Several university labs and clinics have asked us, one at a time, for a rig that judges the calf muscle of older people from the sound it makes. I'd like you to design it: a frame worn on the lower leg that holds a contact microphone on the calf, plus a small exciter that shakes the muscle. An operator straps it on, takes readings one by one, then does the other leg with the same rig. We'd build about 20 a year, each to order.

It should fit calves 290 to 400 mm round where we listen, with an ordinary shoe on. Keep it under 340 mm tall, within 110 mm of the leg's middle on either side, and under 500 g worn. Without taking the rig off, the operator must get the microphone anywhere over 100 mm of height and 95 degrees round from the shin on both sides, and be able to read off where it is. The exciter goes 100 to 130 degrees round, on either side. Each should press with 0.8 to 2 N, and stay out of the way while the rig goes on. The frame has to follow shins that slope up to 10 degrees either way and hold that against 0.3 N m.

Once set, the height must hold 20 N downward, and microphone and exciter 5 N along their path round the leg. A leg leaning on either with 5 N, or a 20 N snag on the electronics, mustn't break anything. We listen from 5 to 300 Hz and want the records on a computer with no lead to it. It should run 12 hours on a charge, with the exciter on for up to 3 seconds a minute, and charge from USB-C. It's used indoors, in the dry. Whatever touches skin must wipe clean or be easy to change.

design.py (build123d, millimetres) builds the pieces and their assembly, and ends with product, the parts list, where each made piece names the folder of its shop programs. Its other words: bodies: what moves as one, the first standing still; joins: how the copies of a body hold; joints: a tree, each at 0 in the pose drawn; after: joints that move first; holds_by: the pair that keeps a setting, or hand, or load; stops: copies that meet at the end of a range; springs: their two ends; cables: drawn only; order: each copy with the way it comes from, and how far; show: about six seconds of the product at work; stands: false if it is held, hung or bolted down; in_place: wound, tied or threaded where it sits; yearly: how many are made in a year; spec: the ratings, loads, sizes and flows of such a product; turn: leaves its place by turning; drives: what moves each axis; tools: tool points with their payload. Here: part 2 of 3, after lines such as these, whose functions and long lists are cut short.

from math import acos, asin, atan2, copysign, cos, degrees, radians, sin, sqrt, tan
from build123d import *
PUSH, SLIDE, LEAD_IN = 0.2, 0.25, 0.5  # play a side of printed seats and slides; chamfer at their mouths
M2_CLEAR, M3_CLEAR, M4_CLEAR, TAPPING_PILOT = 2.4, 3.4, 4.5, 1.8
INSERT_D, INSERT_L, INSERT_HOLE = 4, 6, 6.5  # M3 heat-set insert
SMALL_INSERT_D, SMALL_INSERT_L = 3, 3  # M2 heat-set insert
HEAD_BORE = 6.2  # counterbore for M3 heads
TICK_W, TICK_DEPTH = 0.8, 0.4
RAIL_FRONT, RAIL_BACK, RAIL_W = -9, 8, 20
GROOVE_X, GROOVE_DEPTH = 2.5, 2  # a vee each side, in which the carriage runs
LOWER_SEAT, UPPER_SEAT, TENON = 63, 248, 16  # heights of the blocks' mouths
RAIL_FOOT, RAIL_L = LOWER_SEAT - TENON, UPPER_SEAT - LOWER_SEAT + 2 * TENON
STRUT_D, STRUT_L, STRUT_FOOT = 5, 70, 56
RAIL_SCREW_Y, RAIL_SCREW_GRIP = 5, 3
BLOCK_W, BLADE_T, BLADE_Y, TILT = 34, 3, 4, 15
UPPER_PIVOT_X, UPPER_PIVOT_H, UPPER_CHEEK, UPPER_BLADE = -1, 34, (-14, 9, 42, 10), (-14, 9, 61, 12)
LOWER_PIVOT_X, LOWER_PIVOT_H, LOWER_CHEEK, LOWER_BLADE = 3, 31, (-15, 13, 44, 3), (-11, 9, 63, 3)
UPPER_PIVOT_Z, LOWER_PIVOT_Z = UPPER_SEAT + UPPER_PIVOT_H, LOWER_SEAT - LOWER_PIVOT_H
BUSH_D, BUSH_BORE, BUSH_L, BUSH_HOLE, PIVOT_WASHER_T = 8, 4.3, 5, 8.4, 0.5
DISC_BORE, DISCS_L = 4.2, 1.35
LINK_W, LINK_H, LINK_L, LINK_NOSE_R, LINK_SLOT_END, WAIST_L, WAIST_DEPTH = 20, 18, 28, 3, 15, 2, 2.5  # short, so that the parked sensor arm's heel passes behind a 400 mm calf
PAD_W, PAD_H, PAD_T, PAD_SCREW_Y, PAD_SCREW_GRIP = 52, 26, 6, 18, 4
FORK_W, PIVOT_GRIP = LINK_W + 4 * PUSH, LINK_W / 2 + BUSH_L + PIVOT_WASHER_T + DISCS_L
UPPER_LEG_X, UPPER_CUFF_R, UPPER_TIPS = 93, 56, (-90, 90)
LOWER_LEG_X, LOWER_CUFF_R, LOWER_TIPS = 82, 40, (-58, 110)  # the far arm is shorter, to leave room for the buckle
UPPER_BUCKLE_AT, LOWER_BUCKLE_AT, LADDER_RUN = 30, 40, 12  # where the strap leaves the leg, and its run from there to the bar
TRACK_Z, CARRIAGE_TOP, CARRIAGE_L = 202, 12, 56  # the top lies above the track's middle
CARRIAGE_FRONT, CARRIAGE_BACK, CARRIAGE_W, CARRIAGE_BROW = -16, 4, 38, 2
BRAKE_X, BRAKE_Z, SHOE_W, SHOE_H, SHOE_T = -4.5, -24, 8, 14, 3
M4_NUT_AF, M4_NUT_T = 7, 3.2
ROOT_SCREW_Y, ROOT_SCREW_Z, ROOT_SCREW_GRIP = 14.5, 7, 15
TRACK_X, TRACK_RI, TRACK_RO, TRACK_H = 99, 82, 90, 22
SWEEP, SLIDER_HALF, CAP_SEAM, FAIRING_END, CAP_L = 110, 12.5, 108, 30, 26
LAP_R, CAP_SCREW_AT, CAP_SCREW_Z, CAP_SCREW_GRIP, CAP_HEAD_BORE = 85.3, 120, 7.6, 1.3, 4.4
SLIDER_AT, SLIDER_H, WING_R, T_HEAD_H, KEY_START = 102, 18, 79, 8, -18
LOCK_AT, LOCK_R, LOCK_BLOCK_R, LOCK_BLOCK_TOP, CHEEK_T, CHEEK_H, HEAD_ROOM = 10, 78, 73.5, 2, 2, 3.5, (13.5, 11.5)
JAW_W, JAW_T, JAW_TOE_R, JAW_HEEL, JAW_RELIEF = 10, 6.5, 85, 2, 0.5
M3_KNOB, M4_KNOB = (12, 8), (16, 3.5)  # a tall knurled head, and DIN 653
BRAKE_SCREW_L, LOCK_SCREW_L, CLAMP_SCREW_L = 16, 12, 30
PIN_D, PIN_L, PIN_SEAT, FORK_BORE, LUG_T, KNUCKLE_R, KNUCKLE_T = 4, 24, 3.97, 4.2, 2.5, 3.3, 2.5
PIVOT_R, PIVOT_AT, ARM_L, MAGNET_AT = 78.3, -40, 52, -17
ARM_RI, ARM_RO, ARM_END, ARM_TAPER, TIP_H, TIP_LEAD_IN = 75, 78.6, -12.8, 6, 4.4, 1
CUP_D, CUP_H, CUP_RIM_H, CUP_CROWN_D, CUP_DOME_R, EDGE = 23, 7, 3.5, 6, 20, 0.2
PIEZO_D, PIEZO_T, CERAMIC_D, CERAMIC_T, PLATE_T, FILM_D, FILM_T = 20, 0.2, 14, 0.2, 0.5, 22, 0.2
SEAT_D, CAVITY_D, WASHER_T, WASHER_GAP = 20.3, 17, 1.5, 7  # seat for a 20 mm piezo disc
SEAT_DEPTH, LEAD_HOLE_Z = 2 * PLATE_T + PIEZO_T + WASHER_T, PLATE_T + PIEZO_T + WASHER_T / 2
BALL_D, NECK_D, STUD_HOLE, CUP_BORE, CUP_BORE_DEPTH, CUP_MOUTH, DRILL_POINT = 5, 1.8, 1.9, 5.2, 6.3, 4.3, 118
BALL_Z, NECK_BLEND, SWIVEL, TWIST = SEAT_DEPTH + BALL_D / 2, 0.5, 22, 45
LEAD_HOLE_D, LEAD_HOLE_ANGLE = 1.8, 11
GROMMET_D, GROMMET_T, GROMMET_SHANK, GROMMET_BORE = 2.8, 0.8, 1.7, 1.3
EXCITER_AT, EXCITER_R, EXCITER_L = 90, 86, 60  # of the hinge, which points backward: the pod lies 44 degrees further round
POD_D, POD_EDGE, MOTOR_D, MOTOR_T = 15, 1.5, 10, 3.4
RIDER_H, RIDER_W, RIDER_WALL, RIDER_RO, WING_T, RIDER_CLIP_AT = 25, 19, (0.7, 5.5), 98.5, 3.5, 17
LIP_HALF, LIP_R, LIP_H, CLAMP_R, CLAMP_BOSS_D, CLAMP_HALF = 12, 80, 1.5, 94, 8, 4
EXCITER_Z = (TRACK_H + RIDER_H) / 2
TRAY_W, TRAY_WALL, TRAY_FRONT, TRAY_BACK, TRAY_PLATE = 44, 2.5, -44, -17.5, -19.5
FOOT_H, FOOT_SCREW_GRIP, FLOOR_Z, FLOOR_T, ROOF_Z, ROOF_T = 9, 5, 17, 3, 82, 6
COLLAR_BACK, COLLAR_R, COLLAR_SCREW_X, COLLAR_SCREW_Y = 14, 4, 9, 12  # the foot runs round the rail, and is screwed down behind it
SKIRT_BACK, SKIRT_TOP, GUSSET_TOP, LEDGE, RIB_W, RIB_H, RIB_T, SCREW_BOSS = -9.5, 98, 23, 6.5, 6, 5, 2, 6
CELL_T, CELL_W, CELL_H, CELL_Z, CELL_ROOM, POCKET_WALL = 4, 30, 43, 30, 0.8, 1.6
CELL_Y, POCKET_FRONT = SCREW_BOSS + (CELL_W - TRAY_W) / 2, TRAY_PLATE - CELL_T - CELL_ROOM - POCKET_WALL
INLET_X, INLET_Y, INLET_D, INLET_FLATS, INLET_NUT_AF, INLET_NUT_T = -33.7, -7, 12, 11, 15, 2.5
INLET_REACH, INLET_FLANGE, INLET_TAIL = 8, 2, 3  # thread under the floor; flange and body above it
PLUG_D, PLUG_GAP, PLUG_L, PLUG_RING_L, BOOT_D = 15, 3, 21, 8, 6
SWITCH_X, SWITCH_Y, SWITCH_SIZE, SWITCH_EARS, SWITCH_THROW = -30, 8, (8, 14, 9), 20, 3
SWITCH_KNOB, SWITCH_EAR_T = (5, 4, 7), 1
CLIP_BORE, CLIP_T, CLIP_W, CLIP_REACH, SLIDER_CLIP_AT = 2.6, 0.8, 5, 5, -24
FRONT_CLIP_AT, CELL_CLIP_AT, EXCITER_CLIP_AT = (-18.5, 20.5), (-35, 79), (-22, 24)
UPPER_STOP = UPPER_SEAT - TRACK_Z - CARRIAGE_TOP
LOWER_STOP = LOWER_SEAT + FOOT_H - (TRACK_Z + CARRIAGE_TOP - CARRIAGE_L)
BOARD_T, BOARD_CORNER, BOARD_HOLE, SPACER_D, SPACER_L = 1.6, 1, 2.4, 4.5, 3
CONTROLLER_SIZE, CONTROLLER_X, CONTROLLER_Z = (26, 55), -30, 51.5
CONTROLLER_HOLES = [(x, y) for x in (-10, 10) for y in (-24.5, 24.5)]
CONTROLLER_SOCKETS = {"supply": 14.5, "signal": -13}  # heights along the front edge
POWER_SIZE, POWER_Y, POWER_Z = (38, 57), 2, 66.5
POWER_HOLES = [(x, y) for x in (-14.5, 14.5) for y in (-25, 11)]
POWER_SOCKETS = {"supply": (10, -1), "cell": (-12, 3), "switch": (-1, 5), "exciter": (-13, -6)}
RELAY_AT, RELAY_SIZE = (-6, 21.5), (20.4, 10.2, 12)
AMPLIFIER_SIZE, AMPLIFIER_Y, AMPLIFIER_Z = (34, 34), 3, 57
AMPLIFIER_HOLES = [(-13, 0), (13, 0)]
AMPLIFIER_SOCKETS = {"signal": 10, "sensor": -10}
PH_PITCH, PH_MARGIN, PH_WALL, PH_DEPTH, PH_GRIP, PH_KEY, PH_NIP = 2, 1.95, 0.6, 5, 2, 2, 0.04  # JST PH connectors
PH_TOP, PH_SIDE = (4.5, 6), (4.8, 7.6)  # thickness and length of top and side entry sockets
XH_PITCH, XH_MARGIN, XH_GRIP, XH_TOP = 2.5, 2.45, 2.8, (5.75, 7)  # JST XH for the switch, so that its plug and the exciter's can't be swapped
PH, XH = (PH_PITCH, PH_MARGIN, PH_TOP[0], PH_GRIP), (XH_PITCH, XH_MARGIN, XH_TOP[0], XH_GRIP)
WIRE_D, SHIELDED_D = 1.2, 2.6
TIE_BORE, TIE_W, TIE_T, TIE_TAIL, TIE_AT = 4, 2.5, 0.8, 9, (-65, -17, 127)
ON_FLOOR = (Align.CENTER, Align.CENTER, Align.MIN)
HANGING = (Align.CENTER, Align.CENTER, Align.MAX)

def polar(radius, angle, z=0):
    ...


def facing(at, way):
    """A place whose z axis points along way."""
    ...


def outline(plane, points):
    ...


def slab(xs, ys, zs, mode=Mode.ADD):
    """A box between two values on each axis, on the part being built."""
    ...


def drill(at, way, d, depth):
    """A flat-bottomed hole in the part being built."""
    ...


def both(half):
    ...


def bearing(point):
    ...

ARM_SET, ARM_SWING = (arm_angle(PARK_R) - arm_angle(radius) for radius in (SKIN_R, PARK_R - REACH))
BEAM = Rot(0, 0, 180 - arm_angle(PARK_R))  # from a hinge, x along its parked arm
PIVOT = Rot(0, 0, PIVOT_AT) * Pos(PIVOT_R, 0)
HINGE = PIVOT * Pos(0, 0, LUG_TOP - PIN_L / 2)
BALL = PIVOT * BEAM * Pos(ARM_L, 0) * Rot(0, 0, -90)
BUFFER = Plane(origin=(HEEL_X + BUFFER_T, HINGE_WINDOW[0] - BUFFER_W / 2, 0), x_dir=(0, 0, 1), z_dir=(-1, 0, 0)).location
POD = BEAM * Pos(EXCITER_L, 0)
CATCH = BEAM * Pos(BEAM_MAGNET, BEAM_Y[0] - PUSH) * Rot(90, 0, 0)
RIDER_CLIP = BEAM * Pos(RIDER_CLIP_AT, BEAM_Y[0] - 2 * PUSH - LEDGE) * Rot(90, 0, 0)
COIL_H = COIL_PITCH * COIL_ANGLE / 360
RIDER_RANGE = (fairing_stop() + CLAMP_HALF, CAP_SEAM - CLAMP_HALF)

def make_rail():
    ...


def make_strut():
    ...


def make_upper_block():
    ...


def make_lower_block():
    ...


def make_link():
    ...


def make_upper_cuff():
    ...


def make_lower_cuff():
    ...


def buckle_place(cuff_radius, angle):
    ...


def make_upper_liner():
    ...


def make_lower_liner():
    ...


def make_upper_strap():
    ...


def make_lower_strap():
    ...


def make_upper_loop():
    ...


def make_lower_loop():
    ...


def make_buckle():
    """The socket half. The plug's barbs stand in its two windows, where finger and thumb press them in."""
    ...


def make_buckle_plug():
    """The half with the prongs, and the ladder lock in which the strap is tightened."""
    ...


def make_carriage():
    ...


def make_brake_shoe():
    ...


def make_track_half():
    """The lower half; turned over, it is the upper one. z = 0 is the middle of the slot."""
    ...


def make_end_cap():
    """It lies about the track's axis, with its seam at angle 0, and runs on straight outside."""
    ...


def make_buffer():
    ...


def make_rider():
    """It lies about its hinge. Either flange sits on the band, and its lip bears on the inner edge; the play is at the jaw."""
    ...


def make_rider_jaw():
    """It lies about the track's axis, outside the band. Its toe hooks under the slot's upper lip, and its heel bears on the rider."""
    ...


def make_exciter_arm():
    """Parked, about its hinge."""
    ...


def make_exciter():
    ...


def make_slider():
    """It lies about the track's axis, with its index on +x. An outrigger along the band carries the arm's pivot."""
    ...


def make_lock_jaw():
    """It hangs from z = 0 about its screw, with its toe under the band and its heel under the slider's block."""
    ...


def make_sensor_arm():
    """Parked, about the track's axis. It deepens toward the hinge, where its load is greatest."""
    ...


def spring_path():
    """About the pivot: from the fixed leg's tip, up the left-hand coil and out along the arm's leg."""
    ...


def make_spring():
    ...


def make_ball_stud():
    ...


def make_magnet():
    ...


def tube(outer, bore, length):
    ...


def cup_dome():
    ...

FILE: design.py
def make_sensor_cup():
    dome, lip = cup_dome(), CUP_BORE_DEPTH + (CUP_BORE - CUP_MOUTH) / 2 / tan(radians(DRILL_POINT / 2))
    with BuildPart() as cup:
        with BuildSketch(Plane.XZ):
            with BuildLine():
                Polyline((CUP_CROWN_D / 2, CUP_H), (CUP_MOUTH / 2, CUP_H), (CUP_MOUTH / 2, lip), (CUP_BORE / 2, CUP_BORE_DEPTH),
                         (CUP_BORE / 2, SEAT_DEPTH), (SEAT_D / 2, SEAT_DEPTH), (SEAT_D / 2, 0),
                         (CUP_D / 2 - EDGE, 0), (CUP_D / 2, EDGE), (CUP_D / 2, CUP_RIM_H))
                add(dome)
            make_face()
        revolve(axis=Axis.Z)
        for angle in both(LEAD_HOLE_ANGLE):
            drill((0, 0, LEAD_HOLE_Z), polar(1, angle), LEAD_HOLE_D, CUP_D)
    return cup.part


def make_lead_grommet():
    with BuildPart() as grommet:
        Cylinder(GROMMET_D / 2, GROMMET_T, align=ON_FLOOR)
        Cylinder(GROMMET_SHANK / 2, (CUP_D - SEAT_D) / 2, align=HANGING)
        Hole(GROMMET_BORE / 2)
    return grommet.part


def make_head_plate():
    with BuildPart() as plate:
        Cylinder(PIEZO_D / 2, PLATE_T, align=ON_FLOOR)
    return plate.part


def make_isolating_washer():
    """Open toward +x, where the leads pass."""
    with BuildPart() as washer:
        add(tube(PIEZO_D, CAVITY_D, WASHER_T))
        slab((0, PIEZO_D), both(WASHER_GAP / 2), (0, WASHER_T), Mode.SUBTRACT)
    return washer.part


def make_piezo_disc():
    with BuildPart() as disc:
        Cylinder(PIEZO_D / 2, PIEZO_T, align=ON_FLOOR)
        Cylinder(CERAMIC_D / 2, PIEZO_T + CERAMIC_T, align=ON_FLOOR)
    return disc.part


def make_face_film():
    with BuildPart() as film:
        Cylinder(FILM_D / 2, FILM_T, align=ON_FLOOR)
    return film.part


# Electronics

def make_tray():
    """Open to the far side. Its back is a channel that stands on a collar round the rail."""
    near, far = both(TRAY_W / 2)
    across, inside, ceiling = (near, far), near + TRAY_WALL, ROOF_Z - ROOF_T
    ledges = sorted({POWER_Z + y for _, y in POWER_HOLES})
    collar = [(TRAY_PLATE, far), (CARRIAGE_BACK, far), (CARRIAGE_BACK + (TRAY_W - BLOCK_W) / 2, BLOCK_W / 2), (COLLAR_BACK, BLOCK_W / 2)]
    skirt = [(TRAY_BACK, FOOT_H), (CARRIAGE_BACK, FOOT_H), (SKIRT_BACK, GUSSET_TOP), (SKIRT_BACK, SKIRT_TOP), (TRAY_BACK, SKIRT_TOP)]
    with BuildPart() as tray:
        extrude(outline(Plane.XY, [(x, -y) for x, y in collar] + collar[::-1]), FOOT_H)
        fillet(tray.edges().filter_by(Axis.Z).group_by(Axis.X)[-1], COLLAR_R)
        chamfer(tray.edges().filter_by(Axis.Y).group_by(Axis.X)[0].sort_by(Axis.Z)[0], LOWER_CHEEK[0] - TRAY_PLATE)
        slab((RAIL_FRONT, GROOVE_X + 2 * PUSH), both(RAIL_W / 2 + PUSH), (0, FOOT_H), Mode.SUBTRACT)
        drill((GROOVE_X, 0, 0), (0, 0, 1), STRUT_D + 2 * LEAD_IN, FOOT_H)
        slab((TRAY_PLATE, TRAY_BACK), across, (FOOT_H, SKIRT_TOP))
        # The skirts end at the rail's front, and leave the carriage's sides to the fingers and the scale to the eye
        for y in both(far - TRAY_WALL / 2):
            extrude(outline(Plane.XZ.offset(y), skirt), TRAY_WALL / 2, both=True)
        extrude(outline(Plane.XZ, [(TRAY_PLATE, FOOT_H), (TRAY_PLATE, FLOOR_Z), (TRAY_PLATE - TRAY_WALL, FLOOR_Z)]), far, both=True)
        slab((TRAY_FRONT, TRAY_PLATE), across, (FLOOR_Z, FLOOR_Z + FLOOR_T))
        slab((TRAY_FRONT, TRAY_PLATE), across, (ceiling, ROOF_Z))
        slab((TRAY_FRONT, TRAY_PLATE), (near, inside), (FLOOR_Z, ROOF_Z))
        slab((TRAY_FRONT, TRAY_FRONT + TRAY_WALL), across, (FLOOR_Z, ledges[0]))
        # Pocket for the cell
        slab((POCKET_FRONT, TRAY_PLATE), across, (FLOOR_Z, ceiling))
        slab((POCKET_FRONT + POCKET_WALL, TRAY_PLATE), (CELL_Y - CELL_W / 2, far), (CELL_Z, ceiling), Mode.SUBTRACT)
        # Ledges, ribs and bosses under the boards
        for z in ledges:
            slab((TRAY_FRONT, TRAY_FRONT + LEDGE), across, (z - LEDGE / 2, z + LEDGE / 2))
        rim = AMPLIFIER_SIZE[1] / 2 - 1
        for z, width in ((AMPLIFIER_Z - rim, RIB_T), (AMPLIFIER_Z, RIB_W), (AMPLIFIER_Z + rim, RIB_T)):
            slab((POCKET_FRONT - RIB_H, POCKET_FRONT), across, (z - width / 2, z + width / 2))
        slab((TRAY_FRONT, TRAY_FRONT + LEDGE), (near, near + LEDGE), (FLOOR_Z, FLOOR_Z + LEDGE))
        for x, z in CONTROLLER_HOLES:
            with Locations(facing((min(CONTROLLER_X + x, TRAY_BACK - SCREW_BOSS / 2), near, CONTROLLER_Z + z), (0, 1, 0))):
                Cylinder(SCREW_BOSS / 2, SCREW_BOSS, align=ON_FLOOR)
            drill((CONTROLLER_X + x, near, CONTROLLER_Z + z), (0, 1, 0), TAPPING_PILOT, SCREW_BOSS - LEAD_IN)
        for y, z in [(POWER_Y - y, POWER_Z + z) for y, z in POWER_HOLES] + [FRONT_CLIP_AT]:
            drill((TRAY_FRONT, y, z), (1, 0, 0), TAPPING_PILOT, SCREW_BOSS - LEAD_IN)
        for y, z in AMPLIFIER_HOLES:
            drill((POCKET_FRONT - RIB_H, AMPLIFIER_Y - y, AMPLIFIER_Z + z), (1, 0, 0), TAPPING_PILOT, SCREW_BOSS - LEAD_IN)
        for x, z in (CELL_CLIP_AT, EXCITER_CLIP_AT):
            drill((x, far, z), (0, -1, 0), TAPPING_PILOT, SCREW_BOSS)
        for y in both(SWITCH_EARS / 2):
            drill((SWITCH_X, SWITCH_Y + y, ROOF_Z), (0, 0, -1), TAPPING_PILOT, ROOF_T)
        extrude(inlet_section(Plane.XY.offset(FLOOR_Z).shift_origin((INLET_X, INLET_Y, FLOOR_Z)), PUSH), FLOOR_T, mode=Mode.SUBTRACT)
        for y in both(RAIL_SCREW_Y):
            drill((RAIL_FRONT, y, FOOT_H / 2), (-1, 0, 0), M3_CLEAR, FOOT_SCREW_GRIP)
            drill((RAIL_FRONT - FOOT_SCREW_GRIP, y, FOOT_H / 2), (-1, 0, 0), HEAD_BORE, FOOT_H)
        for y in both(COLLAR_SCREW_Y):
            drill((COLLAR_SCREW_X, y, 0), (0, 0, 1), M3_CLEAR, FOOT_H)
            drill((COLLAR_SCREW_X, y, FOOT_SCREW_GRIP), (0, 0, 1), HEAD_BORE, FOOT_H)
    return tray.part


def bare_board(size, holes):
    with BuildPart() as board:
        with BuildSketch():
            RectangleRounded(*size, BOARD_CORNER)
            with Locations(*holes):
                Circle(BOARD_HOLE / 2, mode=Mode.SUBTRACT)
        extrude(amount=BOARD_T)
    return board.part


def make_controller_board():
    return bare_board(CONTROLLER_SIZE, CONTROLLER_HOLES)


def make_power_board():
    return bare_board(POWER_SIZE, POWER_HOLES)


def make_amplifier_board():
    return bare_board(AMPLIFIER_SIZE, AMPLIFIER_HOLES)


def plug_nose(pins, series, nip=0):
    """Section of a JST plug, with its key."""
    pitch, margin, thickness, _ = series
    with BuildSketch() as nose:
        Rectangle((pins - 1) * pitch + 2 * (margin - PH_WALL) + nip, thickness - 2 * PH_WALL + nip)
        Rectangle(PH_KEY, thickness / 2, align=(Align.CENTER, Align.MIN))
    return nose.sketch


def make_socket(pins, size, series=PH):
    """Its mouth lies at z = 0."""
    pitch, margin, _, _ = series
    with BuildPart() as socket:
        Box((pins - 1) * pitch + 2 * margin, *size, align=HANGING)
        extrude(plug_nose(pins, series), -PH_DEPTH, mode=Mode.SUBTRACT)
    return socket.part


def make_plug(pins, series=PH):
    pitch, margin, thickness, grip = series
    with BuildPart() as plug:
        Box((pins - 1) * pitch + 2 * margin, thickness, grip, align=ON_FLOOR)
        extrude(plug_nose(pins, series, PH_NIP), -PH_DEPTH)
    return plug.part


def make_relay():
    with BuildPart() as relay:
        Box(*RELAY_SIZE, align=ON_FLOOR)
        fillet(relay.edges().group_by(Axis.Z)[-1] + relay.edges().filter_by(Axis.Z), LEAD_IN)
        # A seam runs across the case's upper side
        slab(both(TICK_W / 2), (RELAY_SIZE[1] / 2 - TICK_DEPTH, RELAY_SIZE[1]), (0, RELAY_SIZE[2]), Mode.SUBTRACT)
    return relay.part


def make_cell():
    with BuildPart() as cell:
        Box(CELL_T, CELL_W, CELL_H, align=ON_FLOOR)
        fillet(cell.edges().filter_by(Axis.Z), CELL_T / 3)
    return cell.part


def make_switch_case():
    width, _, height = SWITCH_SIZE
    with BuildPart() as case:
        with BuildSketch():
            SlotCenterToCenter(SWITCH_EARS, SCREW_BOSS, rotation=90)
            with Locations(*[(0, y) for y in both(SWITCH_EARS / 2)]):
                Circle(M2_CLEAR / 2, mode=Mode.SUBTRACT)
        extrude(amount=SWITCH_EAR_T)
        Box(*SWITCH_SIZE, align=ON_FLOOR)
        with Locations((0, 0, height)):
            Box(SWITCH_KNOB[0] + 2 * PUSH, SWITCH_KNOB[1] + SWITCH_THROW, SWITCH_EAR_T, align=HANGING, mode=Mode.SUBTRACT)
    return case.part


def make_switch_knob():
    with BuildPart() as knob:
        Box(*SWITCH_KNOB, align=ON_FLOOR)
        chamfer(knob.edges().group_by(Axis.Z)[-1], LEAD_IN)
    return knob.part


def inlet_section(plane, play=0):
    """The GX12 socket's thread, with its two flats."""
    with BuildSketch(plane) as section:
        Circle(INLET_D / 2 + play)
        Rectangle(INLET_FLATS + 2 * play, 2 * INLET_D, mode=Mode.INTERSECT)
    return section.sketch


def make_inlet():
    """GX12 socket; z = 0 is the panel's underside."""
    with BuildPart() as inlet:
        extrude(inlet_section(Plane.XY.offset(-INLET_REACH)), INLET_REACH + FLOOR_T + INLET_FLANGE + INLET_TAIL)
        with Locations((0, 0, FLOOR_T)):
            Cylinder(PLUG_D / 2, INLET_FLANGE, align=ON_FLOOR)
    return inlet.part


def make_inlet_plug():
    """GX12 plug: coupling ring and body, hanging from z = 0."""
    with BuildPart() as plug:
        Cylinder(PLUG_D / 2 - LEAD_IN, PLUG_L, align=HANGING)
        Cylinder(PLUG_D / 2, PLUG_RING_L, align=HANGING)
        chamfer(plug.edges().sort_by(Axis.Z)[0], 2 * LEAD_IN)
        drill((0, 0, 0), (0, 0, -1), INLET_D, INLET_REACH - PLUG_GAP)
    return plug.part


def make_plug_boot():
    with BuildPart() as boot:
        Cylinder(BOOT_D * 3 / 4, BOOT_D, align=HANGING)
        fillet(boot.edges().sort_by(Axis.Z)[0], BOOT_D / 3)
        with Locations(facing((0, 0, -BOOT_D / 2), (-1, 0, 0))):
            Cone(BOOT_D / 2 - LEAD_IN, BOOT_D / 3, PLUG_D / 2, align=ON_FLOOR)
    return boot.part


def make_lead_clip():
    """P-clip: its screw lies on the z axis, and the lead runs along y."""
    ring = facing((CLIP_REACH, -CLIP_W / 2, CLIP_BORE / 2 + CLIP_T), (0, 1, 0))
    with BuildPart() as clip:
        slab((-CLIP_W / 2, CLIP_REACH - CLIP_T), both(CLIP_W / 2), (0, 2 * CLIP_T))
        with Locations(ring):
            Cylinder(CLIP_BORE / 2 + CLIP_T, CLIP_W, align=ON_FLOOR)
        drill(ring.position, (0, 1, 0), CLIP_BORE, CLIP_W)
        drill((0, 0, 0), (0, 0, 1), M2_CLEAR, 2 * CLIP_T)
    return clip.part


def make_cable_tie():
    rim = TIE_BORE / 2 + TIE_T
    with BuildPart() as tie:
        Cylinder(rim, TIE_W)
        slab((rim - TIE_T, rim + TIE_W), both(TIE_W * 3 / 4), both(TIE_W * 3 / 4))
        slab((rim, rim + TIE_TAIL), both(TIE_T / 2), both(TIE_W / 2))
        Hole(TIE_BORE / 2)
    return tie.part


# Standard fasteners

def make_screw(d, length, head_d, head_h, dome, drive):
    """dome: radius of the head's edge. drive: a hex key's size, or None for a cross recess."""
    with BuildPart() as screw:
        Cylinder(head_d / 2, head_h, align=ON_FLOOR)
        fillet(screw.edges().sort_by(Axis.Z)[-1], dome)
        Cylinder(d / 2, length, align=HANGING)
        with BuildSketch(Plane.XY.offset(head_h)):
            if drive:
                RegularPolygon(drive / 2, 6, major_radius=False)
            else:
                Rectangle(head_d / 2, d / 5)
                Rectangle(d / 5, head_d / 2)
        extrude(amount=-head_h / 2, mode=Mode.SUBTRACT)
    return screw.part


def make_thumb_screw(d, length, head):
    with BuildPart() as screw:
        with BuildSketch():
            Circle(head[0] / 2)
            with PolarLocations(head[0] / 2, 24):
                Rectangle(LEAD_IN, LEAD_IN, rotation=45, mode=Mode.SUBTRACT)
        extrude(amount=head[1])
        Cylinder(d / 2, length, align=HANGING)
    return screw.part


def make_nut(d, across_flats, height, collar=0):
    with BuildPart() as nut:
        with BuildSketch():
            RegularPolygon(across_flats / 2, 6, major_radius=False)
        extrude(amount=height)
        if collar:
            Cylinder(across_flats / 2 - SLIDE, height + collar, align=ON_FLOOR)
        Hole(d / 2)
    return nut.part


def make_insert(d, length):
    with BuildPart() as insert:
        Cylinder((d + 1) / 2, length, align=HANGING)
        Hole(d / 2)
    return insert.part


def make_pin(d, length):
    with BuildPart() as pin:
        Cylinder(d / 2, length, align=ON_FLOOR)
        chamfer(pin.edges().filter_by(GeomType.CIRCLE), d / 10)
    return pin.part


# Places
FRONT, BACK, NEAR, FAR, UP, DOWN = (-1, 0, 0), (1, 0, 0), (0, -1, 0), (0, 1, 0), (0, 0, 1), (0, 0, -1)
OVER = Rot(180, 0, 0)
pivots = [Pos(UPPER_PIVOT_X, 0, UPPER_PIVOT_Z), Pos(LOWER_PIVOT_X, 0, LOWER_PIVOT_Z)]
bushes = [pivot * facing((0, side * LINK_W / 2, 0), (0, side, 0)) for pivot in pivots for side in both(1)]
upper_leg, lower_leg = Pos(UPPER_LEG_X, 0, UPPER_PIVOT_Z), Pos(LOWER_LEG_X, 0, LOWER_PIVOT_Z)
buckles = [upper_leg * buckle_place(UPPER_CUFF_R, UPPER_BUCKLE_AT), lower_leg * buckle_place(LOWER_CUFF_R, LOWER_BUCKLE_AT)]
block_screws = [(y, z) for z in (LOWER_SEAT - TENON / 2, UPPER_SEAT + TENON / 2) for y in both(RAIL_SCREW_Y)]
tray_screws = [(y, LOWER_SEAT + FOOT_H / 2) for y in both(RAIL_SCREW_Y)]
collar_screws = [Pos(COLLAR_SCREW_X, y, LOWER_SEAT) for y in both(COLLAR_SCREW_Y)]
root_screws = [(y, TRACK_Z + z) for z in both(ROOT_SCREW_Z) for y in both(ROOT_SCREW_Y)]
brake = Plane(origin=(BRAKE_X, RAIL_W / 2, TRACK_Z + BRAKE_Z), x_dir=UP, z_dir=FAR).location
track = Pos(TRACK_X, 0, TRACK_Z)
caps = [track * side * Rot(0, 0, CAP_SEAM - 180) for side in (Pos(), OVER)]
cap_screws = [cap * Rot(0, 0, CAP_SCREW_AT - CAP_SEAM) * facing((LAP_R, 0, z), FRONT) for cap in caps for z in both(CAP_SCREW_Z)]
rider = track * Pos(0, 0, EXCITER_Z) * OVER * Rot(0, 0, EXCITER_AT - 180) * Pos(EXCITER_R, 0)
rider_jaw = track * Rot(0, 0, 180 - EXCITER_AT)
clamp = rider_jaw * Pos(CLAMP_R, 0, TRACK_H / 2)
exciter_arm = rider * Rot(0, 0, ARM_SET)
exciter = exciter_arm * POD * Pos(0, 0, -MOTOR_T / 2)
slider = track * Rot(0, 0, SLIDER_AT - 180)
lock = slider * Rot(0, 0, LOCK_AT) * Pos(LOCK_R, 0, -TRACK_H / 2)
hinges = [slider * HINGE, rider]
arm = slider * PIVOT * Rot(0, 0, ARM_SET) * PIVOT.inverse()
ball = arm * BALL
# The head lies flat on the skin: z is the radius from the track's axis, and x points down
head = Plane(origin=ball.position, x_dir=DOWN, z_dir=ball.position - track.position).location * Pos(0, 0, -BALL_Z)
grommets = [head * Rot(0, 0, angle) * facing((CUP_D / 2, 0, LEAD_HOLE_Z), BACK) for angle in both(LEAD_HOLE_ANGLE)]
magnets = [place * Rot(0, 0, MAGNET_AT) * facing((ARM_RO + PUSH, 0, 0), side) for place, side in ((slider, BACK), (arm, FRONT))]
magnets += [rider * CATCH, exciter_arm * CATCH * OVER]
coils = [hinge * Pos(0, 0, -COIL_H / 2) for hinge in hinges]
tray = Pos(0, 0, LOWER_SEAT)
controller = tray * Pos(CONTROLLER_X, -TRAY_W / 2 - SPACER_L, CONTROLLER_Z) * Rot(90, 0, 0)
power = tray * Plane(origin=(TRAY_FRONT, POWER_Y, POWER_Z), x_dir=NEAR, z_dir=FRONT).location
amplifier = tray * Plane(origin=(POCKET_FRONT - RIB_H, AMPLIFIER_Y, AMPLIFIER_Z), x_dir=NEAR, z_dir=FRONT).location
cell = tray * Pos(TRAY_PLATE - CELL_T / 2, CELL_Y, CELL_Z)
inlet = tray * Pos(INLET_X, INLET_Y, FLOOR_Z)
switch = tray * Pos(SWITCH_X, SWITCH_Y, ROOF_Z)
clips = {
    "slider": slider * Rot(0, 0, SLIDER_CLIP_AT) * Plane(origin=(PIVOT_R, 0, -TRACK_H / 2), x_dir=FAR, z_dir=DOWN).location,
    "rider": rider * RIDER_CLIP,
    "sensor": tray * Plane(origin=(TRAY_FRONT, *FRONT_CLIP_AT), x_dir=DOWN, z_dir=FRONT).location,
    **{name: tray * Plane(origin=(x, TRAY_W / 2, z), x_dir=side, z_dir=FAR).location
       for name, (x, z), side in (("cell", CELL_CLIP_AT, DOWN), ("exciter", EXCITER_CLIP_AT, UP))}}
top_sockets = {name: power * Pos(x, y, BOARD_T + (XH_TOP if name == "switch" else PH_TOP)[1]) for name, (x, y) in POWER_SOCKETS.items()}
supply_socket, *signal_sockets, sensor_socket = [
    board * Plane(origin=(-size[0] / 2, y, BOARD_T + PH_SIDE[0] / 2), x_dir=NEAR, z_dir=FRONT).location
    for board, size, sockets in ((controller, CONTROLLER_SIZE, CONTROLLER_SOCKETS), (amplifier, AMPLIFIER_SIZE, AMPLIFIER_SOCKETS))
    for y in sockets.values()]

if __name__ == "__main__":
    link, track_half, buckle, buckle_plug = make_link(), make_track_half(), make_buckle(), make_buckle_plug()
    insert, small_insert = make_insert(3, INSERT_L), make_insert(2, SMALL_INSERT_L)
    block_screw, frame_screw = make_screw(3, 8, 5.7, 1.65, 1.4, 2), make_screw(3, 10, 5.7, 1.65, 1.4, 2)
    root_screw, cap_screw = make_screw(3, 20, 5.5, 3, 0.3, 2.5), make_screw(2, 4, 4, 1.6, 0.8, None)
    long_screw, short_screw = make_screw(2.2, 9.5, 4.2, 1.8, 0.8, None), make_screw(2.2, 6.5, 4.2, 1.8, 0.8, None)
    pivot_bolt, lock_nut = make_screw(4, 40, 8, 3.1, 1.7, None), make_nut(4, M4_NUT_AF, M4_NUT_T, 1.8)
    bush, pivot_washer, discs = tube(BUSH_D, BUSH_BORE, BUSH_L), tube(BUSH_D, BUSH_BORE, PIVOT_WASHER_T), tube(BUSH_D, DISC_BORE, DISCS_L)
    spacer, grommet, clip = tube(SPACER_D, BOARD_HOLE, SPACER_L), make_lead_grommet(), make_lead_clip()
    magnet, head_plate, end_cap = make_magnet(), make_head_plate(), make_end_cap()
    arm_pin, spring, buffer = make_pin(PIN_D, PIN_L), make_spring(), make_buffer()
    small_socket, signal_socket = make_socket(2, PH_TOP), make_socket(4, PH_SIDE)
    small_plug, plug, signal_plug, supply_plug = (make_plug(pins) for pins in (2, 3, 4, 5))
    assembly = Compound(children=[
        Pos(0, 0, RAIL_FOOT) * make_rail(),  # Rail-1
        Pos(GROOVE_X, 0, STRUT_FOOT) * make_strut(),  # Strut-1
        Pos(0, 0, UPPER_SEAT) * make_upper_block(),  # Upper block-1
        Pos(0, 0, LOWER_SEAT) * OVER * make_lower_block(),  # Lower block-1
        *[facing((RAIL_FRONT, y, z), FRONT) * insert for y, z in block_screws + tray_screws],  # Insert
        *[facing((RAIL_FRONT - RAIL_SCREW_GRIP, y, z), FRONT) * block_screw for y, z in block_screws],  # Block screw
        *[pivot * link for pivot in pivots],  # Link
        *[place * bush for place in bushes],  # Pivot bush
        *[place * Pos(0, 0, BUSH_L) * pivot_washer for place in bushes],  # Pivot washer
        *[place * Pos(0, 0, BUSH_L + PIVOT_WASHER_T) * discs for place in bushes],  # Disc springs
        *[pivot * facing((0, -PIVOT_GRIP, 0), NEAR) * pivot_bolt for pivot in pivots],  # Pivot bolt
        *[pivot * facing((0, PIVOT_GRIP, 0), FAR) * lock_nut for pivot in pivots],  # Lock nut
        *[pivot * facing((LINK_L, y, 0), FRONT) * insert for pivot in pivots for y in both(PAD_SCREW_Y)],  # Insert
        *[pivot * facing((LINK_L - PAD_SCREW_GRIP, y, 0), FRONT) * frame_screw for pivot in pivots for y in both(PAD_SCREW_Y)],  # Frame screw
        upper_leg * make_upper_cuff(),  # Upper cuff-1
        lower_leg * make_lower_cuff(),  # Lower cuff-1
        upper_leg * make_upper_liner(),  # Upper liner-1
        lower_leg * make_lower_liner(),  # Lower liner-1
        upper_leg * make_upper_strap(),  # Upper strap-1
        lower_leg * make_lower_strap(),  # Lower strap-1
        upper_leg * make_upper_loop(),  # Upper loop-1
        lower_leg * make_lower_loop(),  # Lower loop-1
        *[place * buckle for place in buckles],  # Buckle
        *[place * buckle_plug for place in buckles],  # Buckle plug
        Pos(0, 0, TRACK_Z) * make_carriage(),  # Carriage-1
        brake * make_brake_shoe(),  # Brake shoe-1
        brake * Pos(0, 0, SHOE_T + SLIDE) * make_nut(4, M4_NUT_AF, M4_NUT_T),  # Brake nut-1
        brake * Pos(0, 0, SHOE_T + BRAKE_SCREW_L) * make_thumb_screw(4, BRAKE_SCREW_L, M4_KNOB),  # Brake screw-1
        *[track * side * track_half for side in (Pos(), OVER)],  # Track half
        *[facing((CARRIAGE_BACK, y, z), FRONT) * insert for y, z in root_screws],  # Insert

        *[facing((CARRIAGE_BACK - ROOT_SCREW_GRIP, y, z), FRONT) * root_screw for y, z in root_screws],  # Root screw
        *[place * end_cap for place in caps],  # End cap
        *[place * small_insert for place in cap_screws],  # Cap insert
        *[place * Pos(0, 0, CAP_SCREW_GRIP) * cap_screw for place in cap_screws],  # Cap screw
        rider * make_rider(),  # Rider-1
        rider_jaw * make_rider_jaw(),  # Rider jaw-1
        *[place * insert for place in (clamp * Pos(0, 0, -JAW_RELIEF), lock * OVER)],  # Insert
        clamp * Pos(0, 0, RIDER_H) * make_thumb_screw(3, CLAMP_SCREW_L, M3_KNOB),  # Clamp screw-1
        exciter_arm * make_exciter_arm(),  # Exciter arm-1
        exciter * make_exciter(),  # Exciter-1
        slider * make_slider(),  # Slider-1
        lock * make_lock_jaw(),  # Lock jaw-1
        lock * OVER * Pos(0, 0, JAW_T) * make_thumb_screw(3, LOCK_SCREW_L, M3_KNOB),  # Lock screw-1
        *[hinge * Pos(0, 0, -PIN_L / 2) * arm_pin for hinge in hinges],  # Arm pin
        *[place * spring for place in coils],  # Spring
        *[hinge * BUFFER * buffer for hinge in hinges],  # Buffer
        arm * make_sensor_arm(),  # Sensor arm-1
        *[place * magnet for place in magnets],  # Magnet
        ball * Rot(0, 90, 0) * make_ball_stud(),  # Ball stud-1
        head * make_sensor_cup(),  # Sensor cup-1
        *[place * grommet for place in grommets],  # Lead grommet
        *[head * Pos(0, 0, z) * head_plate for z in (0, SEAT_DEPTH - PLATE_T)],  # Head plate
        head * Pos(0, 0, PLATE_T + PIEZO_T) * make_isolating_washer(),  # Isolating washer-1
        head * Pos(0, 0, PLATE_T) * make_piezo_disc(),  # Piezo disc-1
        head * Pos(0, 0, -FILM_T) * make_face_film(),  # Face film-1
        tray * make_tray(),  # Tray-1
        *[facing((RAIL_FRONT - FOOT_SCREW_GRIP, y, z), FRONT) * frame_screw for y, z in tray_screws],  # Frame screw
        *[place * insert for place in collar_screws],  # Insert
        *[place * Pos(0, 0, FOOT_SCREW_GRIP) * frame_screw for place in collar_screws],  # Frame screw
        controller * make_controller_board(),  # Controller board-1
        power * make_power_board(),  # Power board-1
        amplifier * make_amplifier_board(),  # Amplifier board-1
        *[controller * Pos(x, y, -SPACER_L) * spacer for x, y in CONTROLLER_HOLES],  # Spacer
        *[controller * Pos(x, y, BOARD_T) * long_screw for x, y in CONTROLLER_HOLES],  # Long board screw
        *[power * Pos(x, y, BOARD_T) * short_screw for x, y in POWER_HOLES],  # Board screw
        *[amplifier * Pos(x, y, BOARD_T) * short_screw for x, y in AMPLIFIER_HOLES],  # Board screw
        *[switch * Pos(0, y, SWITCH_EAR_T) * short_screw for y in both(SWITCH_EARS / 2)],  # Board screw
        *[place * clip for place in clips.values()],  # Lead clip
        *[place * Pos(0, 0, 2 * CLIP_T) * short_screw for place in clips.values()],  # Board screw
        power * Pos(*RELAY_AT, BOARD_T) * make_relay(),  # Relay-1
        top_sockets["exciter"] * small_socket,  # Two-pin socket-1
        top_sockets["switch"] * make_socket(2, XH_TOP, XH),  # XH socket-1
        top_sockets["cell"] * make_socket(3, PH_TOP),  # Three-pin socket-1
        top_sockets["supply"] * make_socket(5, PH_TOP),  # Five-pin socket-1
        sensor_socket * make_socket(3, PH_SIDE),  # Side socket-1
        *[place * signal_socket for place in signal_sockets],  # Signal socket
        supply_socket * make_socket(5, PH_SIDE),  # Supply socket-1
        top_sockets["exciter"] * small_plug,  # Two-pin plug-1
        top_sockets["switch"] * make_plug(2, XH),  # XH plug-1
        *[place * plug for place in (sensor_socket, top_sockets["cell"])],  # Three-pin plug
        *[place * signal_plug for place in signal_sockets],  # Four-pin plug
        *[place * supply_plug for place in (supply_socket, top_sockets["supply"])],  # Five-pin plug
        cell * make_cell(),  # Cell-1
        switch * make_switch_case(),  # Switch case-1
        switch * Pos(0, SWITCH_THROW / 2, SWITCH_SIZE[2] - SWITCH_EAR_T) * make_switch_knob(),  # Switch knob-1
        inlet * make_inlet(),  # Sensor socket-1
        inlet * Pos(0, 0, -INLET_NUT_T) * Rot(0, 0, 30) * make_nut(INLET_D, INLET_NUT_AF, INLET_NUT_T),  # Socket nut-1
        inlet * Pos(0, 0, -PLUG_GAP) * make_inlet_plug(),  # Sensor plug-1
        inlet * Pos(0, 0, -PLUG_GAP - PLUG_L) * make_plug_boot(),  # Plug boot-1
        Plane(origin=TIE_AT, x_dir=FRONT, z_dir=FAR).location * make_cable_tie(),  # Cable tie-1
    ])


def copies(name, *numbers):
    return [f"{name}-{n}" for n in numbers]


def made(folder, material, finish, **more):
    return {"folder": folder, "material": material, "finish": finish, **more}


def bought(name, material, finish, grams, **more):
    return {"bought": name, "material": material, "finish": finish, "grams": grams, **more}


def thread(male, d, pitch, start, end):
    return [{"male": male, "d": d, "pitch": pitch, "from": [0, 0, start], "to": [0, 0, end]}]


def point(place, x=0, y=0, z=0):
    return list((place * Pos(x, y, z)).position)


def way(place, x=0, y=0, z=1):
    return list((place * Pos(x, y, z)).position - place.position)


def put(names, side=None, travel=20):
    step = {"put": names if isinstance(names, list) else [names]}
    return {**step, "from": list(side), "travel": travel} if side else step


def group(name, *steps):
    return {"group": name, "steps": list(steps)}


outward, inward, along_track = way(head), way(head, z=-1), way(head, y=1, z=0)
# The head leans so far on its ball to lie flat in the slider's hollow
PARK_LEAN = bearing((slider.inverse() * ball).position) - ARM_SET - bearing(BALL.position)
PARKED = {"reach": -ARM_SET, "swivel.lean": PARK_LEAN, "exciter": -ARM_SET}
SET_ON = dict.fromkeys(PARKED, 0)


def cuff_copies(level, n):
    pair = (2 * n - 1, 2 * n)
    return [*[f"{level} {name}-1" for name in ("cuff", "liner", "strap", "loop")],
            *[f"{name}-{n}" for name in ("Link", "Buckle", "Buckle plug", "Pivot bolt", "Lock nut")], *copies("Insert", 5 + 2 * n, 6 + 2 * n),
            *[copy for name in ("Frame screw", "Pivot bush", "Pivot washer", "Disc springs") for copy in copies(name, *pair)]]


def cuff_steps(level, n):
    """Builds the upper (n = 1) or lower (n = 2) cuff, and bolts it into its block."""
    name = f"{level.lower()} cuff"
    return [
        group(name,
              put(f"{level} cuff-1"), put(copies("Insert", 5 + 2 * n, 6 + 2 * n), FRONT, 10), put(f"{level} liner-1", BACK, 60),
              put(f"Link-{n}", FRONT), put(copies("Frame screw", 2 * n - 1, 2 * n), FRONT, 50),
              put([f"Buckle-{n}", f"Buckle plug-{n}"], BACK), *[{"put": [f"{level} {band}-1"], "in_place": "threaded"} for band in ("loop", "strap")]),
        put(f"@{name}", BACK, 30),
        *[put(f"{ring}-{number}", side, 10) for number, side in ((2 * n - 1, NEAR), (2 * n, FAR)) for ring in ("Pivot bush", "Pivot washer", "Disc springs")],
        put(f"Pivot bolt-{n}", NEAR, 45), put(f"Lock nut-{n}", FAR, 10)]


def cap_steps(n):
    return [put(f"@cap {n}", way(caps[n - 1], 1, 1, 0), 15), put(copies("Cap screw", 2 * n - 1, 2 * n), way(cap_screws[2 * n - 1]), 8)]


def hinge_steps(n, arm_group):
    """Fits the magnet and buffer of the slider (n = 1) or rider (n = 2), and pins its arm in."""
    hinge = hinges[n - 1]
    return [put(f"Magnet-{2 * n - 1}", way(magnets[2 * n - 2], z=-1), 5), put(f"Buffer-{n}", way(hinge, -1, 0, 0), 10),
            put(f"@{arm_group}", way(hinge, -1, 0, 0)), put(f"Arm pin-{n}", UP, 30)]


def arm_steps(n):
    return [put(f"Magnet-{2 * n}", way(magnets[2 * n - 1], z=-1), 5), put(f"Spring-{n}", way(hinges[n - 1], 1, 0, 0), 15)]


def clip_steps(name):
    n = list(clips).index(name) + 1
    return [put(copy, way(clips[name]), 10) for copy in (f"Lead clip-{n}", f"Board screw-{8 + n}")]


def terminal(place, x=0, y=0, z=0, heading=1, body="frame"):
    """Where a wire leaves (heading 1) or enters (-1) a part along its z axis."""
    return [body, point(place, x, y, z), way(place, z=heading)]


def hanging(points, shift=(0, 0, 0), body="frame"):
    return [[body, list(Vector(p) + Vector(shift))] for p in points]


def clipped(name, heading, x=0, z=0, body="frame"):
    """A wire's way into a clip, its middle and its way out; x and z shift it in the bore."""
    return [[body, point(clips[name], CLIP_REACH + x, heading * y, CLIP_BORE / 2 + CLIP_T + z), way(clips[name], 0, heading, 0)]
            for y in (-CLIP_W / 2, 0, CLIP_W / 2)]


def cable(colour, *through, d=WIRE_D):
    return {"d": d, "finish": f"{colour} plastic", "through": list(through)}


def piezo_lead(side):
    """From the ceramic (side -1) or the brass rim (side 1), out through the cup's wall, and in a slack loop to the slider's clip."""
    ray = head * Rot(0, 0, side * LEAD_HOLE_ANGLE)
    start = CERAMIC_D / 2 + side * WIRE_D
    return [*[["head", point(ray, r, 0, LEAD_HOLE_Z), way(ray, 1, 0, 0)] for r in (start, CUP_D / 2 + 1)],
            *[["slider", point(slider, *polar(radius, angle, z + side * 0.7))] for radius, angle, z in HEAD_LOOP],
            *clipped("slider", 1, side * WIRE_D / 2, body="slider")]


def exciter_lead(side):
    """From the motor's back, along the top of the beam and in a slack loop over the hinge to the rider's clip."""
    return [terminal(exciter * OVER, y=side * WIRE_D, body="exciter"),
            *[["exciter", point(exciter_arm * BEAM, x, y + side * 0.7, z)] for x, y, z in BEAM_RUN],
            *[["rider", point(rider * BEAM, x + side * 0.7, y, z)] for x, y, z in HINGE_LOOP], *clipped("rider", 1, side * WIRE_D / 2, body="rider")]


# Where the loose wires hang
HEAD_LOOP = [(60, -4, -27), (60, -14, -31), (64, -21, -19)]  # radius, angle and height on the slider
SENSOR_DROP = [(87, -84, 184), (84, -81, 175), (89, -75, 165), (98, -68, 154)]
SENSOR_RED = [(112, -50, 125), (124, -40, 75), (112, -50, 59), (85, -60, 58), (58, -60, 50), (27, -50, 44), (-1, -37, 41), (-26, -33, 46), (-39, -31, 62), (-45, -28, 77)]
SENSOR_BLACK = [(114, -48, 124), (112, -42, 85), (96, -48, 65), (66, -52, 62), (42, -50, 48), (20, -45, 43), (-2, -37, 43), (-28, -33, 47), (-42, -31, 62), (-48, -28, 77)]
SENSOR_LOOP = [(-53, -7, 55), (-61, -4, 65), (-55, -3, 77)]
SIGNAL_LOOP = [(-60, -25, 100), (-72, -10, 110), (-69, 10, 122), (-62, 29, 126), (-46, 36, 129)]
INLET_LOOP = [(-34, -2, 95), (-34, 22, 97), (-35, 31, 103)]
CELL_BEND = [(0, 21.5), (-4.5, 26)]  # from the cell, round the pocket's mouth
CELL_RISE = [(-51, 27, 137), (-59, 22, 135)]
SWITCH_LOOP = [(-29, -9, 153), (-25, -16, 165), (-31, -24, 164), (-39, -23, 151), (-53, -21, 141), (-66, -12, 138), (-65, -1, 136)]
BEAM_RUN, HINGE_LOOP = [(57, -1, -7.5), (48, -2, -6), (36, -2, -6.5)], [(27, -1, -13), (22, -7, -16), (22, -12, -10)]
RIDER_DROP = [(124, 95, 200), (126, 95, 160)]
EXCITER_DROP = [(121, 93, 120), (107, 91, 110), (96, 89, 124), (90, 88, 153), (80, 86, 170), (68, 80, 170), (58, 72, 158)]
EXCITER_RED, EXCITER_BLACK = [(40, 54, 131), (8, 44, 106), (-14, 36, 96)], [(42, 54, 126), (5, 44, 64), (-13, 37, 84)]
EXCITER_LOOP = [(-42, 27, 94), (-58, 30, 106), (-65, 19, 117)]
PAIR = (("red", -1), ("black", 1))

BLACK, GREY, LIGHT_GREY, WHITE = "#1b1a21 plastic", "#383b48 plastic", "#4c5162 plastic", "white plastic"
SWITCH, SENSOR_SOCKET, SENSOR_PLUG = "slide switch SPST 0.5 A with detent", "GX12 3-pin panel socket with nut", "GX12 3-pin elbow plug with boot"
BUCKLE = "side-release buckle with ladder lock for 22 mm webbing"

product = {
    "name": "Wearable calf muscle assessment rig",
    "yearly": 20,
    "stands": False,  # it is worn: the leg carries both cuffs
    "pieces": {
        "Rail": made("rail", "PETG", BLACK),
        "Strut": made("strut", "stainless steel 304", "stainless steel"),
        "Upper block": made("upper_block", "PETG", BLACK),
        "Lower block": made("lower_block", "PETG", BLACK),
        "Link": made("link", "PETG", LIGHT_GREY),
        "Upper cuff": made("upper_cuff", "PETG", GREY),
        "Lower cuff": made("lower_cuff", "PETG", GREY),
        "Upper liner": made("upper_liner", "foam", "black foam"),
        "Lower liner": made("lower_liner", "foam", "black foam"),
        # Polyester webbing with a plastic coat, which wipes clean; it weighs about 1.2 g a cubic centimetre
        "Upper strap": made("upper_strap", "fabric", BLACK),
        "Lower strap": made("lower_strap", "fabric", BLACK),
        "Upper loop": made("upper_loop", "fabric", BLACK),
        "Lower loop": made("lower_loop", "fabric", BLACK),
        "Carriage": made("carriage", "PETG", BLACK),
        "Brake shoe": made("brake_shoe", "acetal (POM)", WHITE),
        "Track half": made("track_half", "PETG", GREY),
        "End cap": made("end_cap", "PA12", LIGHT_GREY),
        "Rider": made("rider", "PA12", GREY),
        "Rider jaw": made("rider_jaw", "PA12", GREY),
        "Exciter arm": made("exciter_arm", "PA12", GREY),
        "Slider": made("slider", "PA12", GREY),
        "Lock jaw": made("lock_jaw", "PA12", GREY),
        "Sensor arm": made("sensor_arm", "PA12", GREY),
        "Spring": made("spring", "stainless spring steel 301", "stainless steel"),
        "Buffer": made("buffer", "rubber NBR", "black rubber"),
        "Ball stud": made("ball_stud", "brass C360", "brass"),
        "Sensor cup": made("sensor_cup", "aluminium 6061-T6", "aluminium"),
        "Head plate": made("head_plate", "stainless steel 304", "stainless steel"),
        "Isolating washer": made("isolating_washer", "silicone", "white silicone"),
        "Face film": made("face_film", "PET", "clear"),
        "Tray": made("tray", "PETG", BLACK),
        "Controller board": made("controller_board", "FR4", "black plastic"),
        "Power board": made("power_board", "FR4", "green plastic"),
        "Amplifier board": made("amplifier_board", "FR4", "green plastic"),
        "Insert": {"bought": "INSERT M3x6"},
        "Cap insert": {"bought": "INSERT M2x3"},
        "Block screw": {"bought": "ISO7380 M3x8"},
        "Frame screw": {"bought": "ISO7380 M3x10"},
        "Root screw": {"bought": "ISO4762 M3x20"},
        "Cap screw": {"bought": "ISO7045 M2x4"},
        "Board screw": {"bought": "TAPPING 2.2x6.5"},
        "Long board screw": {"bought": "TAPPING 2.2x9.5"},
        "Pivot bolt": {"bought": "ISO7045 M4x40", "finish": "stainless steel"},
        "Lock nut": {"bought": "ISO10511 M4"},
        "Pivot bush": bought("nylon spacer bush 8 x 4.3 x 5", "PA6", BLACK, 0.2),
        "Pivot washer": bought("ISO 7092 small washer M4, 8 x 4.3 x 0.5", "stainless steel", "stainless steel", 0.14),
        "Disc springs": bought("DIN 2093 disc spring A8, 8 x 4.2 x 0.4, stack of three", "spring steel", "blackened steel", 0.35),
        "Brake nut": {"bought": "ISO4032 M4"},
        "Brake screw": bought("DIN 653 knurled thumb screw M4x16", "steel", "blackened steel", 6.5, threads=thread(True, 4, 0.7, 0, -BRAKE_SCREW_L)),
        "Lock screw": bought("thumb screw M3x12 with knurled plastic knob 12 x 8", "steel", BLACK, 1.8, threads=thread(True, 3, 0.5, 0, -LOCK_SCREW_L)),
        "Clamp screw": bought("thumb screw M3x30 with knurled plastic knob 12 x 8", "steel", BLACK, 2.6, threads=thread(True, 3, 0.5, 0, -CLAMP_SCREW_L)),
        "Arm pin": {"bought": "ISO2338 4x24", "finish": "stainless steel"},
        "Magnet": {"bought": "MAGNET 5x2"},
        "Buckle": bought(BUCKLE, "acetal (POM)", BLACK, 3),
        "Buckle plug": bought(BUCKLE, "acetal (POM)", BLACK, 2.5),
        "Spacer": bought("nylon board spacer 4.5 x 2.4 x 3", "PA6", BLACK, 0.04),
        "Piezo disc": bought("piezo contact microphone disc 20 mm", "brass", "brass", 0.8),
        "Exciter": bought("coin vibration motor 10 x 3.4, 3 V 0.23 W", "steel", "nickel", 1.2),
        "Lead grommet": bought("sleeve grommet for 1.2 mm wire", "silicone", "black rubber", 0.02),
        "Lead clip": bought("nylon P-clip for 2.6 mm cable", "PA6", BLACK, 0.1),
        "Relay": bought("signal relay DPDT, coil 3 V 0.2 W, contacts 1 A (G5V-2 outline)", "PBT", "#2a22c8 plastic", 5),
        "Cell": bought("lithium polymer cell 403040, 3.7 V 500 mAh, 43 long with its protection circuit and thermistor", "aluminium", "aluminium", 10),
        "Switch case": bought(SWITCH, "PA6", BLACK, 2),
        "Switch knob": bought(SWITCH, "PA6", BLACK, 0.2),
        "Two-pin socket": bought("JST PH socket B2B-PH-K", "PA6", WHITE, 0.15),
        "XH socket": bought("JST XH socket B2B-XH-A", "PA6", WHITE, 0.25),
        "Three-pin socket": bought("JST PH socket B3B-PH-K", "PA6", WHITE, 0.2),
        "Five-pin socket": bought("JST PH socket B5B-PH-K", "PA6", WHITE, 0.3),
        "Side socket": bought("JST PH socket S3B-PH-K", "PA6", WHITE, 0.25),
        "Signal socket": bought("JST PH socket S4B-PH-K", "PA6", WHITE, 0.3),
        "Supply socket": bought("JST PH socket S5B-PH-K", "PA6", WHITE, 0.35),
        "Two-pin plug": bought("JST PH plug PHR-2", "PA6", WHITE, 0.1),
        "XH plug": bought("JST XH plug XHP-2", "PA6", WHITE, 0.15),
        "Three-pin plug": bought("JST PH plug PHR-3", "PA6", WHITE, 0.15),
        "Four-pin plug": bought("JST PH plug PHR-4", "PA6", WHITE, 0.2),
        "Five-pin plug": bought("JST PH plug PHR-5", "PA6", WHITE, 0.25),
        "Sensor socket": bought(SENSOR_SOCKET, "zinc", "nickel", 5, threads=thread(True, INLET_D, 1, 0, -INLET_REACH)),
        "Socket nut": bought(SENSOR_SOCKET, "brass", "nickel", 1.5, threads=thread(False, INLET_D, 1, 0, INLET_NUT_T)),
        "Sensor plug": bought(SENSOR_PLUG, "zinc", "nickel", 9, threads=thread(False, INLET_D, 1, 0, PLUG_GAP - INLET_REACH)),
        "Plug boot": bought(SENSOR_PLUG, "rubber", "black rubber", 0.6),
        "Cable tie": bought("nylon cable tie 2.5 mm", "PA6", "dark grey plastic", 0.1),
    },
    "bodies": {
        "frame": ["Rail-1"],
        "upper cuff": cuff_copies("Upper", 1),
        "lower cuff": cuff_copies("Lower", 2),
        "carriage": ["Carriage-1", "Brake shoe-1", "Brake nut-1", "Brake screw-1", *copies("Track half", 1, 2), *copies("End cap", 1, 2),
                     *copies("Insert", 11, 12, 13, 14), *[copy for name in ("Root screw", "Cap insert", "Cap screw") for copy in copies(name, 1, 2, 3, 4)]],
        "rider": ["Rider-1", "Rider jaw-1", "Insert-15", "Clamp screw-1", "Arm pin-2", "Spring-2", "Buffer-2", "Magnet-3", "Lead clip-2", "Board screw-10"],
        "exciter": ["Exciter arm-1", "Exciter-1", "Magnet-4"],
        "slider": ["Slider-1", "Lock jaw-1", "Insert-16", "Lock screw-1", "Arm pin-1", "Spring-1", "Buffer-1", "Magnet-1", "Lead clip-1", "Board screw-9"],
        "arm": ["Sensor arm-1", "Magnet-2", "Ball stud-1"],
        "head": ["Sensor cup-1", *copies("Head plate", 1, 2), "Isolating washer-1", "Piezo disc-1", "Face film-1", *copies("Lead grommet", 1, 2)],
        "switch": ["Switch knob-1"],
    },
    "joins": [
        # The knurled inserts are melted in, not pressed cold
        *[[name, host, "press"] for host, names in {
            "Rail-1": copies("Insert", 1, 2, 3, 4, 5, 6), "Upper cuff-1": copies("Insert", 7, 8), "Lower cuff-1": copies("Insert", 9, 10),
            "Track half-1": copies("Insert", 11, 12), "Track half-2": copies("Insert", 13, 14), "Lower block-1": copies("Insert", 17, 18),
            "End cap-1": copies("Cap insert", 1, 2), "End cap-2": copies("Cap insert", 3, 4), "Rider jaw-1": ["Insert-15"], "Slider-1": ["Insert-16"],
        }.items() for name in names],
        ["Arm pin-1", "Slider-1", "press"], ["Arm pin-2", "Rider-1", "press"],
        # The plugs hold by their friction locks, and pull out by hand
        ["Two-pin plug-1", "Two-pin socket-1", "press"], ["XH plug-1", "XH socket-1", "press"],
        ["Three-pin plug-1", "Side socket-1", "press"], ["Three-pin plug-2", "Three-pin socket-1", "press"],
        *[[f"Four-pin plug-{n}", f"Signal socket-{n}", "press"] for n in (1, 2)],
        ["Five-pin plug-1", "Supply socket-1", "press"], ["Five-pin plug-2", "Five-pin socket-1", "press"],
        *[[name, board, "solder"] for board, names in {
            "Power board-1": ["Relay-1", "Three-pin socket-1", "Five-pin socket-1", "Two-pin socket-1", "XH socket-1"],
            "Controller board-1": ["Supply socket-1", "Signal socket-1"], "Amplifier board-1": ["Signal socket-2", "Side socket-1"],
        }.items() for name in names],
        # Each strap is wound round its post and bar-tacked to itself, and locks itself in the ladder; neither end is knotted
        ["Upper strap-1", "Upper cuff-1", "tie"], ["Lower strap-1", "Lower cuff-1", "tie"],
        ["Upper strap-1", "Buckle plug-1", "tie"], ["Lower strap-1", "Buckle plug-2", "tie"],
        # Each loop is sewn shut on its buckle's bar, and is then a ring that is captive on the cuff's near post
        ["Upper loop-1", "Buckle-1", "sew"], ["Lower loop-1", "Buckle-2", "sew"],
        # Epoxy
        ["Strut-1", "Rail-1", "glue"], ["Ball stud-1", "Sensor arm-1", "glue"], ["Magnet-1", "Slider-1", "glue"], ["Magnet-2", "Sensor arm-1", "glue"],
        ["Magnet-3", "Rider-1", "glue"], ["Magnet-4", "Exciter arm-1", "glue"],
        ["Exciter-1", "Exciter arm-1", "glue"], ["Head plate-2", "Sensor cup-1", "glue"], ["Head plate-1", "Piezo disc-1", "glue"],
        # Neutral-curing (alkoxy) silicone adhesive, which also pots the leads in their grommets
        ["Isolating washer-1", "Head plate-2", "glue"], ["Piezo disc-1", "Isolating washer-1", "glue"],
        ["Lead grommet-1", "Sensor cup-1", "glue"], ["Lead grommet-2", "Sensor cup-1", "glue"],
        # Cyanoacrylate
        ["Buffer-1", "Slider-1", "glue"], ["Buffer-2", "Rider-1", "glue"],
        # Adhesive tape, from which they peel off to be changed
        ["Upper liner-1", "Upper cuff-1", "glue"], ["Lower liner-1", "Lower cuff-1", "glue"],
        ["Face film-1", "Head plate-1", "glue"], ["Cell-1", "Tray-1", "glue"],
    ],
    "joints": [
        {"name": "height", "type": "slide", "on": "frame", "moves": "carriage", "at": [0, 0, TRACK_Z], "axis": UP,
         "range": [LOWER_STOP, UPPER_STOP], "holds_by": ["Brake shoe-1", "Rail-1"]},
        # Nothing on the slider stands outside the band, so it passes the rail at any reach; parked, the head passes the shin
        {"name": "sweep", "type": "hinge", "on": "carriage", "moves": "slider", "at": point(track), "axis": UP,
         "range": [-SWEEP - SLIDER_AT, SWEEP - SLIDER_AT], "holds_by": ["Lock jaw-1", "Track half-1"]},
        {"name": "reach", "type": "hinge", "on": "slider", "moves": "arm", "at": point(slider * PIVOT), "axis": UP,
         "range": [-ARM_SET, ARM_SWING - ARM_SET], "holds_by": "load", "after": {"swivel.lean": PARK_LEAN}},
        # The head's two leads, which are clipped to the slider, keep it from turning further
        {"name": "swivel", "type": "ball", "on": "arm", "moves": "head", "at": point(ball), "axis": outward,
         "range": {"tilt": both(SWIVEL), "lean": both(SWIVEL), "turn": both(TWIST)}, "holds_by": "load"},
        {"name": "exciter sweep", "type": "hinge", "on": "carriage", "moves": "rider", "at": point(track), "axis": DOWN,
         "range": [angle - EXCITER_AT for angle in RIDER_RANGE], "holds_by": ["Rider jaw-1", "Track half-2"]},
        {"name": "exciter", "type": "hinge", "on": "rider", "moves": "exciter", "at": point(rider), "axis": DOWN,
         "range": [-ARM_SET, ARM_SWING - ARM_SET], "holds_by": "load"},
        {"name": "upper tilt", "type": "hinge", "on": "frame", "moves": "upper cuff", "at": point(pivots[0]), "axis": FAR,
         "range": both(TILT), "holds_by": ["Link-1", "Upper block-1"]},
        {"name": "lower tilt", "type": "hinge", "on": "frame", "moves": "lower cuff", "at": point(pivots[1]), "axis": FAR,
         "range": both(TILT), "holds_by": ["Link-2", "Lower block-1"]},
        {"name": "power", "type": "slide", "on": "frame", "moves": "switch", "at": point(switch, z=SWITCH_SIZE[2]), "axis": FAR,
         "range": [-SWITCH_THROW, 0], "holds_by": ["Switch knob-1", "Switch case-1"]},
    ],
    "stops": [
        {"joint": joint, "at": at, "between": pair} for joint, at, pair in [
            ("height", LOWER_STOP, ["Carriage-1", "Tray-1"]), ("height", UPPER_STOP, ["Carriage-1", "Upper block-1"]),
            ("sweep", SWEEP - SLIDER_AT, ["Slider-1", "End cap-1"]), ("sweep", -SWEEP - SLIDER_AT, ["Slider-1", "End cap-2"]),
            ("reach", -ARM_SET, copies("Magnet", 2, 1)), ("reach", ARM_SWING - ARM_SET, ["Sensor arm-1", "Buffer-1"]),
            *[("exciter sweep", angle - EXCITER_AT, ["Rider jaw-1", end]) for angle, end in zip(RIDER_RANGE, ("Track half-2", "End cap-2"))],
            ("exciter", -ARM_SET, copies("Magnet", 4, 3)), ("exciter", ARM_SWING - ARM_SET, ["Exciter arm-1", "Buffer-2"]),
            *[("upper tilt", at, ["Link-1", "Upper block-1"]) for at in both(TILT)],
            *[("lower tilt", at, ["Link-2", "Lower block-1"]) for at in both(TILT)]]],
    "springs": [{"copy": f"Spring-{n}", "from": [fixed, point(coil, *spring_path() @ 0)], "to": [moving, point(coil, *spring_path() @ 1)]}
                for n, coil, fixed, moving in zip((1, 2), coils, ("slider", "rider"), ("arm", "exciter"))],
    "drives": [],  # every axis is set by hand
